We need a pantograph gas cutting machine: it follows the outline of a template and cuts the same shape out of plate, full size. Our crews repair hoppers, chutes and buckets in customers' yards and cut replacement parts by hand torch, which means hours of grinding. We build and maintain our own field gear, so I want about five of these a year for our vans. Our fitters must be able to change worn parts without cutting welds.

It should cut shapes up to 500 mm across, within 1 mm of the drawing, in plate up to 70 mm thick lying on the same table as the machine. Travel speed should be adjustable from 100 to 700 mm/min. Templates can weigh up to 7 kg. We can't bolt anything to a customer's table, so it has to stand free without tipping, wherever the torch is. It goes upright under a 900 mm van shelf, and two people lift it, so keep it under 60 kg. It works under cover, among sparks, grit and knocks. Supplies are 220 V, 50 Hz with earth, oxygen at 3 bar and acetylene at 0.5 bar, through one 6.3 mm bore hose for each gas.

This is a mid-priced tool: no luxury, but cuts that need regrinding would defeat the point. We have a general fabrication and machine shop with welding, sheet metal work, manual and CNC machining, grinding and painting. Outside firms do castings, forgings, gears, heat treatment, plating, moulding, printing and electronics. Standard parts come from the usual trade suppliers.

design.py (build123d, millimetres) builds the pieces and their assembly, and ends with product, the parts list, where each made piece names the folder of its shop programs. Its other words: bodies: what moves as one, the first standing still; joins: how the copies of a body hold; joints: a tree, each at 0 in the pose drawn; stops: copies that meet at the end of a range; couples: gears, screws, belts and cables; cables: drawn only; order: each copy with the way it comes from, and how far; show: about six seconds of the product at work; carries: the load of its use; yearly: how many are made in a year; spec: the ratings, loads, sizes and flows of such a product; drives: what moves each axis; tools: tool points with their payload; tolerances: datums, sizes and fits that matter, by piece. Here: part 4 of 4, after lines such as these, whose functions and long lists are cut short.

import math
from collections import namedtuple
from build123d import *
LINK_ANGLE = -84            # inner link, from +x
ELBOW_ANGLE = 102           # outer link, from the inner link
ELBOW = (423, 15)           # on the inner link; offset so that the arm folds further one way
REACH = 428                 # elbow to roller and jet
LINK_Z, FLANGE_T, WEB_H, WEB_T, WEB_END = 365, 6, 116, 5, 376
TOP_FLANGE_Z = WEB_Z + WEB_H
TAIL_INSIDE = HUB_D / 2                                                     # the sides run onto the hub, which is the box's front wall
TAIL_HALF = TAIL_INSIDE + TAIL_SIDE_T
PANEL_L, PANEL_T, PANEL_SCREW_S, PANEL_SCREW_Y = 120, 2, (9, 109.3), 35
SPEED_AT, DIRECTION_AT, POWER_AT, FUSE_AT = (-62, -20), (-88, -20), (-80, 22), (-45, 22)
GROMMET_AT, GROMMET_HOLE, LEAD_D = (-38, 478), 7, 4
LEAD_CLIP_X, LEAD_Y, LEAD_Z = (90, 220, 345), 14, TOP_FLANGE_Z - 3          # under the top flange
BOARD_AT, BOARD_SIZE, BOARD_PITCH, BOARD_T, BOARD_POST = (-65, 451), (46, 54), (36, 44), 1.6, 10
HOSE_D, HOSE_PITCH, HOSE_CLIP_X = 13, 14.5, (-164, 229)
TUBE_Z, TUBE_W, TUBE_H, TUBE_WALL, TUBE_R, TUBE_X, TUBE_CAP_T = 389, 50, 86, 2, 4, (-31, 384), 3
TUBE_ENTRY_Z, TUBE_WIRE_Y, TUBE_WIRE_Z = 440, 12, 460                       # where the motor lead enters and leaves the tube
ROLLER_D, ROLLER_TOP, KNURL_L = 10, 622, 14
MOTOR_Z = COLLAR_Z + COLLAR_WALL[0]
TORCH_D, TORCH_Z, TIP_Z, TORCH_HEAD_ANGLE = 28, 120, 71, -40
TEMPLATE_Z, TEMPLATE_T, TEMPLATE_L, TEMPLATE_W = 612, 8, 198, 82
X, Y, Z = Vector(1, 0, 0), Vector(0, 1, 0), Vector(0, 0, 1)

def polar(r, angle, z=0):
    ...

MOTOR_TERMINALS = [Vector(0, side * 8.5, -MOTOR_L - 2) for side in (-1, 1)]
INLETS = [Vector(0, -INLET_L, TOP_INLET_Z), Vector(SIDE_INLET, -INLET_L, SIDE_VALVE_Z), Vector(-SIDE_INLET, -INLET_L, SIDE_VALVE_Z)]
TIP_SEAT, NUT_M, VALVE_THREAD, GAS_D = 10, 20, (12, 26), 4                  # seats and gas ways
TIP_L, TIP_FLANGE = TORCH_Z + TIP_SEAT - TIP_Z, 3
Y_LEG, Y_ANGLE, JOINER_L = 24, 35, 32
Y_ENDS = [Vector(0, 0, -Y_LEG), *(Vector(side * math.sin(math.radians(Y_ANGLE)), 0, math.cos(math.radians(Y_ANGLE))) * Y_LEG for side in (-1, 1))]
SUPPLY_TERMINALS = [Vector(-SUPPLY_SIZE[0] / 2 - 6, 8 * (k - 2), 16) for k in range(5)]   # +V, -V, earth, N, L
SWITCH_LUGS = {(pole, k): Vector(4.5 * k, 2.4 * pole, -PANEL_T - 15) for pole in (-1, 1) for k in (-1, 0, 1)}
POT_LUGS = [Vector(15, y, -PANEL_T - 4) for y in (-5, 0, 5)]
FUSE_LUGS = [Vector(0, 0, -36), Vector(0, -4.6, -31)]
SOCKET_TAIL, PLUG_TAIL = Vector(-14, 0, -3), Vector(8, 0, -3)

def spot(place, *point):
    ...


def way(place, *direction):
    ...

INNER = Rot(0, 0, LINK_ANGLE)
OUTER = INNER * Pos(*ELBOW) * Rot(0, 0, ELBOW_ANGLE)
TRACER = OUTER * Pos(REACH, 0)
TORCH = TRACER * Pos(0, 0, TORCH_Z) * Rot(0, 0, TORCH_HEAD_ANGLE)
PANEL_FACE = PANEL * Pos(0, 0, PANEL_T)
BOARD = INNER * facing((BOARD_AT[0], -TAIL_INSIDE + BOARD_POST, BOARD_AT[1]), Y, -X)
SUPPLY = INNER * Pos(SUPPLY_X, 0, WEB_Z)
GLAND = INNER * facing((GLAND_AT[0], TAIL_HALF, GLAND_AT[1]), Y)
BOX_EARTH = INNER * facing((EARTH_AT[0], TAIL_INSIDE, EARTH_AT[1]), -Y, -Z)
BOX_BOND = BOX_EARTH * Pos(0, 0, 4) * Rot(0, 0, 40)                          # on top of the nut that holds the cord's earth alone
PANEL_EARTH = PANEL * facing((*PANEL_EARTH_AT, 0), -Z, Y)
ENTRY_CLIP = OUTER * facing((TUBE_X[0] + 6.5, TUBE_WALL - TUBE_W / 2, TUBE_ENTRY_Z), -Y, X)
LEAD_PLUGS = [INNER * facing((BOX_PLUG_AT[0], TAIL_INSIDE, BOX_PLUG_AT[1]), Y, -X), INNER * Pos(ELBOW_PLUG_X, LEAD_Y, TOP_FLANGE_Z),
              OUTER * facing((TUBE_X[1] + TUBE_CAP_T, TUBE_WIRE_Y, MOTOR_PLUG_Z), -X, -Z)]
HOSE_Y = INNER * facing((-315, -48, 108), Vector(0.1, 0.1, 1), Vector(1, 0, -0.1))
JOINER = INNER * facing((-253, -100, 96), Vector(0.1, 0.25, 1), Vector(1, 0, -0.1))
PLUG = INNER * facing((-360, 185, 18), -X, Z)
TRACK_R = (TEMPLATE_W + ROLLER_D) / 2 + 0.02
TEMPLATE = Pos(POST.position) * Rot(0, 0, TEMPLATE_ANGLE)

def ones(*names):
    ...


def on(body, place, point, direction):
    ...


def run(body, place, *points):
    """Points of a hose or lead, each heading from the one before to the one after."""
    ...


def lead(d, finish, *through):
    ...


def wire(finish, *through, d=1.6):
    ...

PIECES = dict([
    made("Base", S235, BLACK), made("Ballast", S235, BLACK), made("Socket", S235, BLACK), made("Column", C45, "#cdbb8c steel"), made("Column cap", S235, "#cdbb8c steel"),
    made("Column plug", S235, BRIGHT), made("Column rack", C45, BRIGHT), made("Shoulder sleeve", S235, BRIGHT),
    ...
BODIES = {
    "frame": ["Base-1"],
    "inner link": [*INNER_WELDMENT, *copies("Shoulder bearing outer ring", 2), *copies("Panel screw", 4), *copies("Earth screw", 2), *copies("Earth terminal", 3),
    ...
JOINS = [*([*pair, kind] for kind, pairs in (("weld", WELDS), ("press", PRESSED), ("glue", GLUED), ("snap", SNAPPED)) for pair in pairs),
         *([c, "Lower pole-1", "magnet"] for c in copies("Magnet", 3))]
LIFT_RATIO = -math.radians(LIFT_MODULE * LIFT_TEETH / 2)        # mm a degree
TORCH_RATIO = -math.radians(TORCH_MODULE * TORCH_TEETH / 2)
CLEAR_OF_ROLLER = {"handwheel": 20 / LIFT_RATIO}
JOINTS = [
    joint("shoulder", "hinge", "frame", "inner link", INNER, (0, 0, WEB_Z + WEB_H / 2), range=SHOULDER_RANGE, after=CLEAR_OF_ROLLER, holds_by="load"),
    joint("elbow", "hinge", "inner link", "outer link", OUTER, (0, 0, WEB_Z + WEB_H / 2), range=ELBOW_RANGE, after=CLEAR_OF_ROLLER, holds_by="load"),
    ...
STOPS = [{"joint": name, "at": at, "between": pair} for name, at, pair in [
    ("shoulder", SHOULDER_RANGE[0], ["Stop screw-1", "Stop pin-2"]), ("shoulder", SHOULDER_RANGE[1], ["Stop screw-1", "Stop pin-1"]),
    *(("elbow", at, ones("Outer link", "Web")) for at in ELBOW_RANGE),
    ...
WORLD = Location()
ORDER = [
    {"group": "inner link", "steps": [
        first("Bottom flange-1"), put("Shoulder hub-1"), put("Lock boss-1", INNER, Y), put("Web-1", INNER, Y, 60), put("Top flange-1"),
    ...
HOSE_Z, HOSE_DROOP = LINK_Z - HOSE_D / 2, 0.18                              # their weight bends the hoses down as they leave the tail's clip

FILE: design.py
def hose(finish, start, hanging, lane, past_column, loop, inlet):
    """From its fitting up to the tail, under the inner link in both clips, and in a loop to the torch."""
    under = [on("inner link", INNER, p, X) for p in ((HOSE_CLIP_X[0] - 14, lane, HOSE_Z), (HOSE_CLIP_X[0] + 14, lane, HOSE_Z), (0, past_column, HOSE_Z - 4),
                                                      (HOSE_CLIP_X[1] - 14, lane, HOSE_Z), (HOSE_CLIP_X[1] + 14, lane, HOSE_Z))]
    under[0][2] = way(INNER, *(X + Z * HOSE_DROOP).normalized())
    end = on("torch", TORCH, inlet, Y)
    free = run("outer link", WORLD, under[-1][1], *loop, end[1])[1:-1]
    free[0][0] = free[1][0] = "inner link"
    climb = run("inner link", WORLD, start[1], *(spot(INNER, *p) for p in hanging), under[0][1])[1:-1]
    return lead(HOSE_D, finish, start, *climb, *under, *free, end)


def supply_hose(finish, end, floor):
    """From the regulator, which carries the flashback arrestor; only its last length is drawn"""
    return lead(HOSE_D, finish, on("frame", INNER, floor, (1, 0.15, 0)), end)


RED_HOSE, DARK_HOSE, PALE_HOSE, LEAD_SHEATH = "#d0303c rubber", "#5a7590 rubber", "#8fb4c0 rubber", "#d8c8c0 plastic"
POWER, DIRECTION, SPEED, FUSE = (PANEL_FACE * Pos(*at) for at in (POWER_AT, DIRECTION_AT, SPEED_AT, FUSE_AT))
BOARD_PLUGS = {"J1": (17, -12.5), "J2": (17, -3), "RV1": (17, 7.5)}          # first pins; the others follow toward +y
CORD_END = (GLAND, (0, 0, -12), -Z)
LEAD_START = (INNER, (-128, -2, 412), Vector(1, 0.2, -0.4))                 # where the twin lead parts into its cores
LOOP_X, LOOP_Z = (-104, -64), (405, 429)                                     # service loops over the supply
EARTH_COIL_AT, EARTH_COIL_R = (-150, 0, 394), 18                             # behind the supply
ELBOW_LOOP = [((405, -36, 450), (0.6, -0.8, -1)), ((440, -46, 430), (1, 0.5, 0.2))]   # the lead hangs slack until the elbow is folded to its stop


def pad(plug, pin, direction):
    return BOARD, (BOARD_PLUGS[plug][0], BOARD_PLUGS[plug][1] + 2.5 * (pin - 1), BOARD_T), direction


def service_loop(y, rising):
    """Some 120 mm of slack, so that the panel can lie beside the open box. Mains wires lie at +y, the 12 V wires at -y."""
    r = (LOOP_Z[1] - LOOP_Z[0]) / 2
    points = [((LOOP_X[0], y, LOOP_Z[0]), X), ((LOOP_X[1], y, LOOP_Z[0]), X), ((LOOP_X[1] + r, y, LOOP_Z[0] + r), Z), ((LOOP_X[1], y, LOOP_Z[1]), -X)]
    return [(INNER, p, heading if rising else -heading) for p, heading in (points if rising else points[::-1])]


def earth_coil():
    """The cord's earth core is its longest, so that it is the last to pull tight if the cord slips in the gland."""
    return [(INNER, Vector(EARTH_COIL_AT) + polar(EARTH_COIL_R, 180 + 90 * k, -2 * k), polar(1, 270 + 90 * k)) for k in range(7)]


def to_pad(y, plug, pin):
    end = pad(plug, pin, -Z)
    x, _, z = spot(INNER.inverse() * BOARD, *end[1])
    return *service_loop(y, True), (INNER, (x, y, z - 9), Z), end


# Supply: 220 V AC (0.2 A) comes by the cord; its live core passes the fuse, and both cores the latching stop switch, to the 12 V 1.3 A supply.
# Earth: the cord's core has the first nut of the box's stud to itself; the second nut holds the wires to the panel's stud and the supply.
# 12 V rail: supply to J1 of the speed board. The board chops it (NE555 and MOSFET, 1.3 A at stall); the potentiometer hangs on the pads RV1.
# Roller motor (0.4 A): J2 to the commons of the direction switch, whose end lugs are crossed over to reverse it; from there the twin lead runs
# under the top flange, loops over the elbow and passes through the outer link, which carries 12 V only. No brake or encoder.
# The lead parts at three keyed plugs: behind the panel, before the elbow and at the motor. Its contacts are latched into their housings after threading.
# All wire in the box is rated for mains. Each mains lug has a glued heat-shrink sleeve, and the supply's terminals their clip-on cover; these are left undrawn
CABLES = [
    hose(DARK_HOSE, on("inner link", HOSE_Y, Y_ENDS[1], Y_ENDS[1]), [(-329, -44, 187), (-268, -14, 285)], HOSE_PITCH, 33,
         [(104, -385, 306), (214, -455, 273), (339, -452, 299), (410, -395, 328)], INLETS[0]),
    hose(RED_HOSE, on("inner link", JOINER, Z * JOINER_L / 2, Z), [(-246, -70, 185), (-246, -32, 297)], -HOSE_PITCH, -47,
         [(82, -380, 300), (213, -470, 258), (345, -470, 277), (425, -402, 303)], INLETS[1]),
    hose(PALE_HOSE, on("inner link", HOSE_Y, Y_ENDS[2], Y_ENDS[2]), [(-270, -34, 185), (-252, -10, 286)], 0, -33,
         [(92, -372, 288), (212, -463, 244), (344, -460, 262), (400, -398, 298)], INLETS[2]),
    supply_hose(PALE_HOSE, on("inner link", HOSE_Y, Y_ENDS[0], Z), (-400, -72, 7)),
    supply_hose(RED_HOSE, on("inner link", JOINER, -Z * JOINER_L / 2, Z), (-338, -120, 7)),
    lead(8, "black rubber", on("frame", PLUG, (0, 0, 0), -Z), *run("frame", INNER, (-400, 190, 18), (-305, 178, 24), (-268, 151, 70), (-250, 121, 145), (-238, 92, 215))[1:-1],
         *run("inner link", INNER, (-250, 121, 145), (-238, 92, 215), (-223, 79, 280), (-230, 100, 340), (-196, 123, 390), (-160, 74, 398))[1:-1],
         on("inner link", GLAND, (0, 0, 26), -Z), on("inner link", *CORD_END)),
    wire("brown", CORD_END, (INNER, (-146, 25, 403), Vector(1, 0, 0.2)), *service_loop(25, True), (FUSE, FUSE_LUGS[0], Z)),
    wire("brown", (FUSE, FUSE_LUGS[1], -Z), (FUSE, (-17, -2, -40), -X), (POWER, SWITCH_LUGS[1, 1], Z)),
    wire("brown", (POWER, SWITCH_LUGS[1, 0], -Z), *service_loop(18, False), (SUPPLY, SUPPLY_TERMINALS[4], -Z)),
    wire("blue", CORD_END, (INNER, (-146, 21.5, 403), Vector(1, 0, 0.2)), *service_loop(21.5, True), (INNER, (-122, 19, 426), -X), (POWER, SWITCH_LUGS[-1, 1], Z)),
    wire("blue", (POWER, SWITCH_LUGS[-1, 0], -Z), *service_loop(14.5, False), (SUPPLY, SUPPLY_TERMINALS[3], -Z)),
    wire("green", CORD_END, *earth_coil(), (BOX_EARTH, (14, 0, 2), -X)),
    wire("green", (BOX_BOND, (14, 0, 2), X), (INNER, (-110, 24, 412), (-0.5, -1, -0.3)), (SUPPLY, SUPPLY_TERMINALS[2], -Z)),
    wire("green", (BOX_BOND, (14, 0, 2), X), (INNER, (-114, 22, 415), (-0.5, -1, -0.4)), *service_loop(11, True), (INNER, (-92, 10, 456), (-0.3, 0, 1)), (PANEL_EARTH, (14, 0, 2), -X)),
    wire("red", (SUPPLY, SUPPLY_TERMINALS[0], Z), (INNER, (-104, -20, 426), Vector(1, 0, 1)), pad("J1", 1, -Z)),
    wire("black", (SUPPLY, SUPPLY_TERMINALS[1], Z), (INNER, (-104, -17, 428), Vector(1, 0, 1)), pad("J1", 2, -Z)),
    *(wire("white", (SPEED, lug, X), (INNER, (-112, -14 + 2 * k, 452), Vector(-0.5, 0, -1)), (INNER, (-116, -14 + 2 * k, 420), -Z), *to_pad(-14 + 2 * k, "RV1", k + 1), d=1.2)
      for k, lug in enumerate(POT_LUGS)),
    *(wire(colour, (DIRECTION, SWITCH_LUGS[2 * k - 1, 0], -Z), *to_pad(-7 + 3 * k, "J2", k + 1)) for k, colour in enumerate(("red", "black"))),
    *(wire("black", (DIRECTION, SWITCH_LUGS[side, -1], -Z), (DIRECTION, (0, 0, -PANEL_T - depth), SWITCH_LUGS[-side, 1] - SWITCH_LUGS[side, -1]), (DIRECTION, SWITCH_LUGS[-side, 1], Z), d=1)
      for side, depth in ((-1, 20), (1, 21.5))),
    *(wire("black", (DIRECTION, SWITCH_LUGS[side, 1], -Z), LEAD_START, d=1.2) for side in (-1, 1)),
    lead(LEAD_D, LEAD_SHEATH, *(on("inner link", *t) for t in (
        LEAD_START, *service_loop(1, True), (INNER, (-88, 24, 429), (-0.8, 1, 0)), (INNER, (-112, 37, 448), Z), (LEAD_PLUGS[0], PLUG_TAIL, -X)))),
    lead(LEAD_D, LEAD_SHEATH, on("inner link", LEAD_PLUGS[0], SOCKET_TAIL, -X), on("inner link", INNER, (GROMMET_AT[0] - 13, TAIL_INSIDE - 15, GROMMET_AT[1] - 6), (1, 0, 0.6)),
         *(on("inner link", INNER, (GROMMET_AT[0], y, GROMMET_AT[1]), Y) for y in (TAIL_INSIDE - 1.5, TAIL_HALF + 1.5)),
         on("inner link", INNER, (GROMMET_AT[0] + 14, TAIL_HALF + 15.5, GROMMET_AT[1]), X), on("inner link", INNER, (36, 36, LEAD_Z - 2), (1, -0.7, 0)),
         *(on("inner link", INNER, (x + side * 7, LEAD_Y, LEAD_Z), X) for x in LEAD_CLIP_X[:2] for side in (-1, 1)), on("inner link", LEAD_PLUGS[1], SOCKET_TAIL, X)),
    lead(LEAD_D, LEAD_SHEATH, on("inner link", LEAD_PLUGS[1], PLUG_TAIL, X), *(on("inner link", INNER, (LEAD_CLIP_X[2] + side * 7, LEAD_Y, LEAD_Z), X) for side in (-1, 1)),
         on("inner link", INNER, (WEB_END + 11, 0, LEAD_Z - 2), (0.4, -1, 0)), *(on("inner link", INNER, *t) for t in ELBOW_LOOP),
         *(on("outer link", ENTRY_CLIP, (x, 0, LEAD_Z - TOP_FLANGE_Z), X) for x in (-12, 26)),
         on("outer link", OUTER, (120, -10, 398), X), on("outer link", OUTER, (250, TUBE_WIRE_Y, 400), X),
         *(on("outer link", OUTER, (TUBE_X[1] + x, TUBE_WIRE_Y, TUBE_WIRE_Z), X) for x in (-35, TUBE_CAP_T + 1.5)),
         on("outer link", OUTER, (TUBE_X[1] + 18, TUBE_WIRE_Y, TUBE_WIRE_Z - 14), -Z), on("outer link", LEAD_PLUGS[2], SOCKET_TAIL, X)),
    *(lead(1.2, "black plastic", on("outer link", OUTER, Vector(spot(OUTER.inverse() * LEAD_PLUGS[2], *PLUG_TAIL)) + Y * 2 * side, -Z),
           on("outer link", TRACER, (-24, 6 + 4 * side, 392), X), on("outer link", TRACER, t + Z * MOTOR_Z, (1, 0, 0.4))) for side, t in zip((-1, 1), MOTOR_TERMINALS)),
]


def arm_pose(point):
    """Shoulder and elbow values that bring the roller to a point."""
    upper, r = math.hypot(*ELBOW), math.hypot(point[0], point[1])
    fold = math.acos((r * r - upper * upper - REACH * REACH) / (2 * upper * REACH))
    toward = math.atan2(point[1], point[0]) - math.atan2(REACH * math.sin(fold), upper + REACH * math.cos(fold))
    offset = math.atan2(ELBOW[1], ELBOW[0])
    return {"shoulder": math.degrees(toward - offset) - LINK_ANGLE, "elbow": math.degrees(fold + offset) - ELBOW_ANGLE}


def tracing(seconds, step=6, straight=12):
    """The roller rolls once round the template, on its edge. step: degrees between points on the round ends; straight: steps along each side."""
    half, round_r = (TEMPLATE_L - TEMPLATE_W) / 2, TRACK_R / math.cos(math.radians(step / 2))
    start = Vector(spot(TEMPLATE.inverse(), *TRACER.position)[:2])
    side = [*(Vector(half - 2 * half * k / straight, TRACK_R) for k in range(straight + 1)), *(Vector(-half, 0) + polar(round_r, 90 + step * (k + 0.5)) for k in range(180 // step))]
    ahead = next(k for k, p in enumerate(side) if p.X < start.X)
    lap = [*side[ahead:], *(-p for p in side), *side[:ahead], start]
    lengths = [(b - a).length for a, b in zip([start, *lap], lap)]
    poses = [arm_pose(spot(TEMPLATE, *p)) for p in lap]
    return [{"move": {**pose, "roller": math.degrees(sum(lengths[:k + 1]) / (ROLLER_D / 2)) - sum(pose.values())}, "seconds": seconds * lengths[k] / sum(lengths), "steady": True}
            for k, pose in enumerate(poses)]


SHOW = [{"move": {"torch knob": -45 / TORCH_RATIO, "fuel valve": 360, "preheat valve": 360}, "seconds": 0.8}, {"move": {"cutting valve": 540, "speed": 90}, "seconds": 0.3},
        *tracing(4), {"move": {"cutting valve": 0, "fuel valve": 0, "preheat valve": 0, "torch knob": 0, **CLEAR_OF_ROLLER}, "seconds": 0.6},
        {"move": {"shoulder": 25, "elbow": -70, "template reach": 40}, "seconds": 1}]

JET, FLAME = Vector(0, 0, TIP_SEAT - TIP_L + 2), Vector(2.35, 0, TIP_SEAT - TIP_L + 2)


def gas(kind, bar, inlet, valve, mouth):
    return {"of": kind, "bar": bar, "in": spot(TORCH, *INLETS[inlet] + Y * 2), "out": spot(TORCH, *mouth), "open": {valve: 540}, "shut": {valve: 0}, "bore": 1}


product = {
    "name": "Pantograph gas cutting machine",
    "yearly": 5,
    "pieces": PIECES,
    "bodies": BODIES,
    "joins": JOINS,
    "joints": JOINTS,
    "stops": STOPS,
    "couples": [{"follows": "torch height", "drive": "torch knob", "ratio": TORCH_RATIO, "between": ones("Torch rack", "Torch pinion")},
                {"follows": "template height", "drive": "handwheel", "ratio": LIFT_RATIO, "between": ones("Column rack", "Lift pinion")}],
    "drives": [{"joint": "roller", "by": ones("Gearmotor", "Gearmotor shaft"), "rated": 0.4, "peak": 0.8, "speed": 150}],
    "tools": [{"on": "Cutting tip-1", "at": spot(TRACER, 0, 0, TIP_Z), "payload_kg": 0}],
    "carries": [{"on": ["Template-1"], "newtons": 60}],                      # on top of the 0.9 kg template that is drawn
    "cables": CABLES,
    "order": ORDER,
    "show": SHOW,
    "tolerances": {"together": [["Tracer plate", "Tracer frame"], ["Tracer plate", "Outer link"], ["Tracer plate", "Nut plate"], ["Roller spindle", "Spindle shaft"],
                                ["Column", "Shoulder sleeve"], ["Socket", "Column"], ["Torch pinion", "Torch knob"]]},
    "spec": {"grams": 58000,
             "volts": 220, "watts": 15,
             "flows": [gas("oxygen", 3, 0, "cutting valve", JET), gas("acetylene", 0.5, 1, "fuel valve", FLAME), gas("oxygen", 3, 2, "preheat valve", FLAME)]},
}
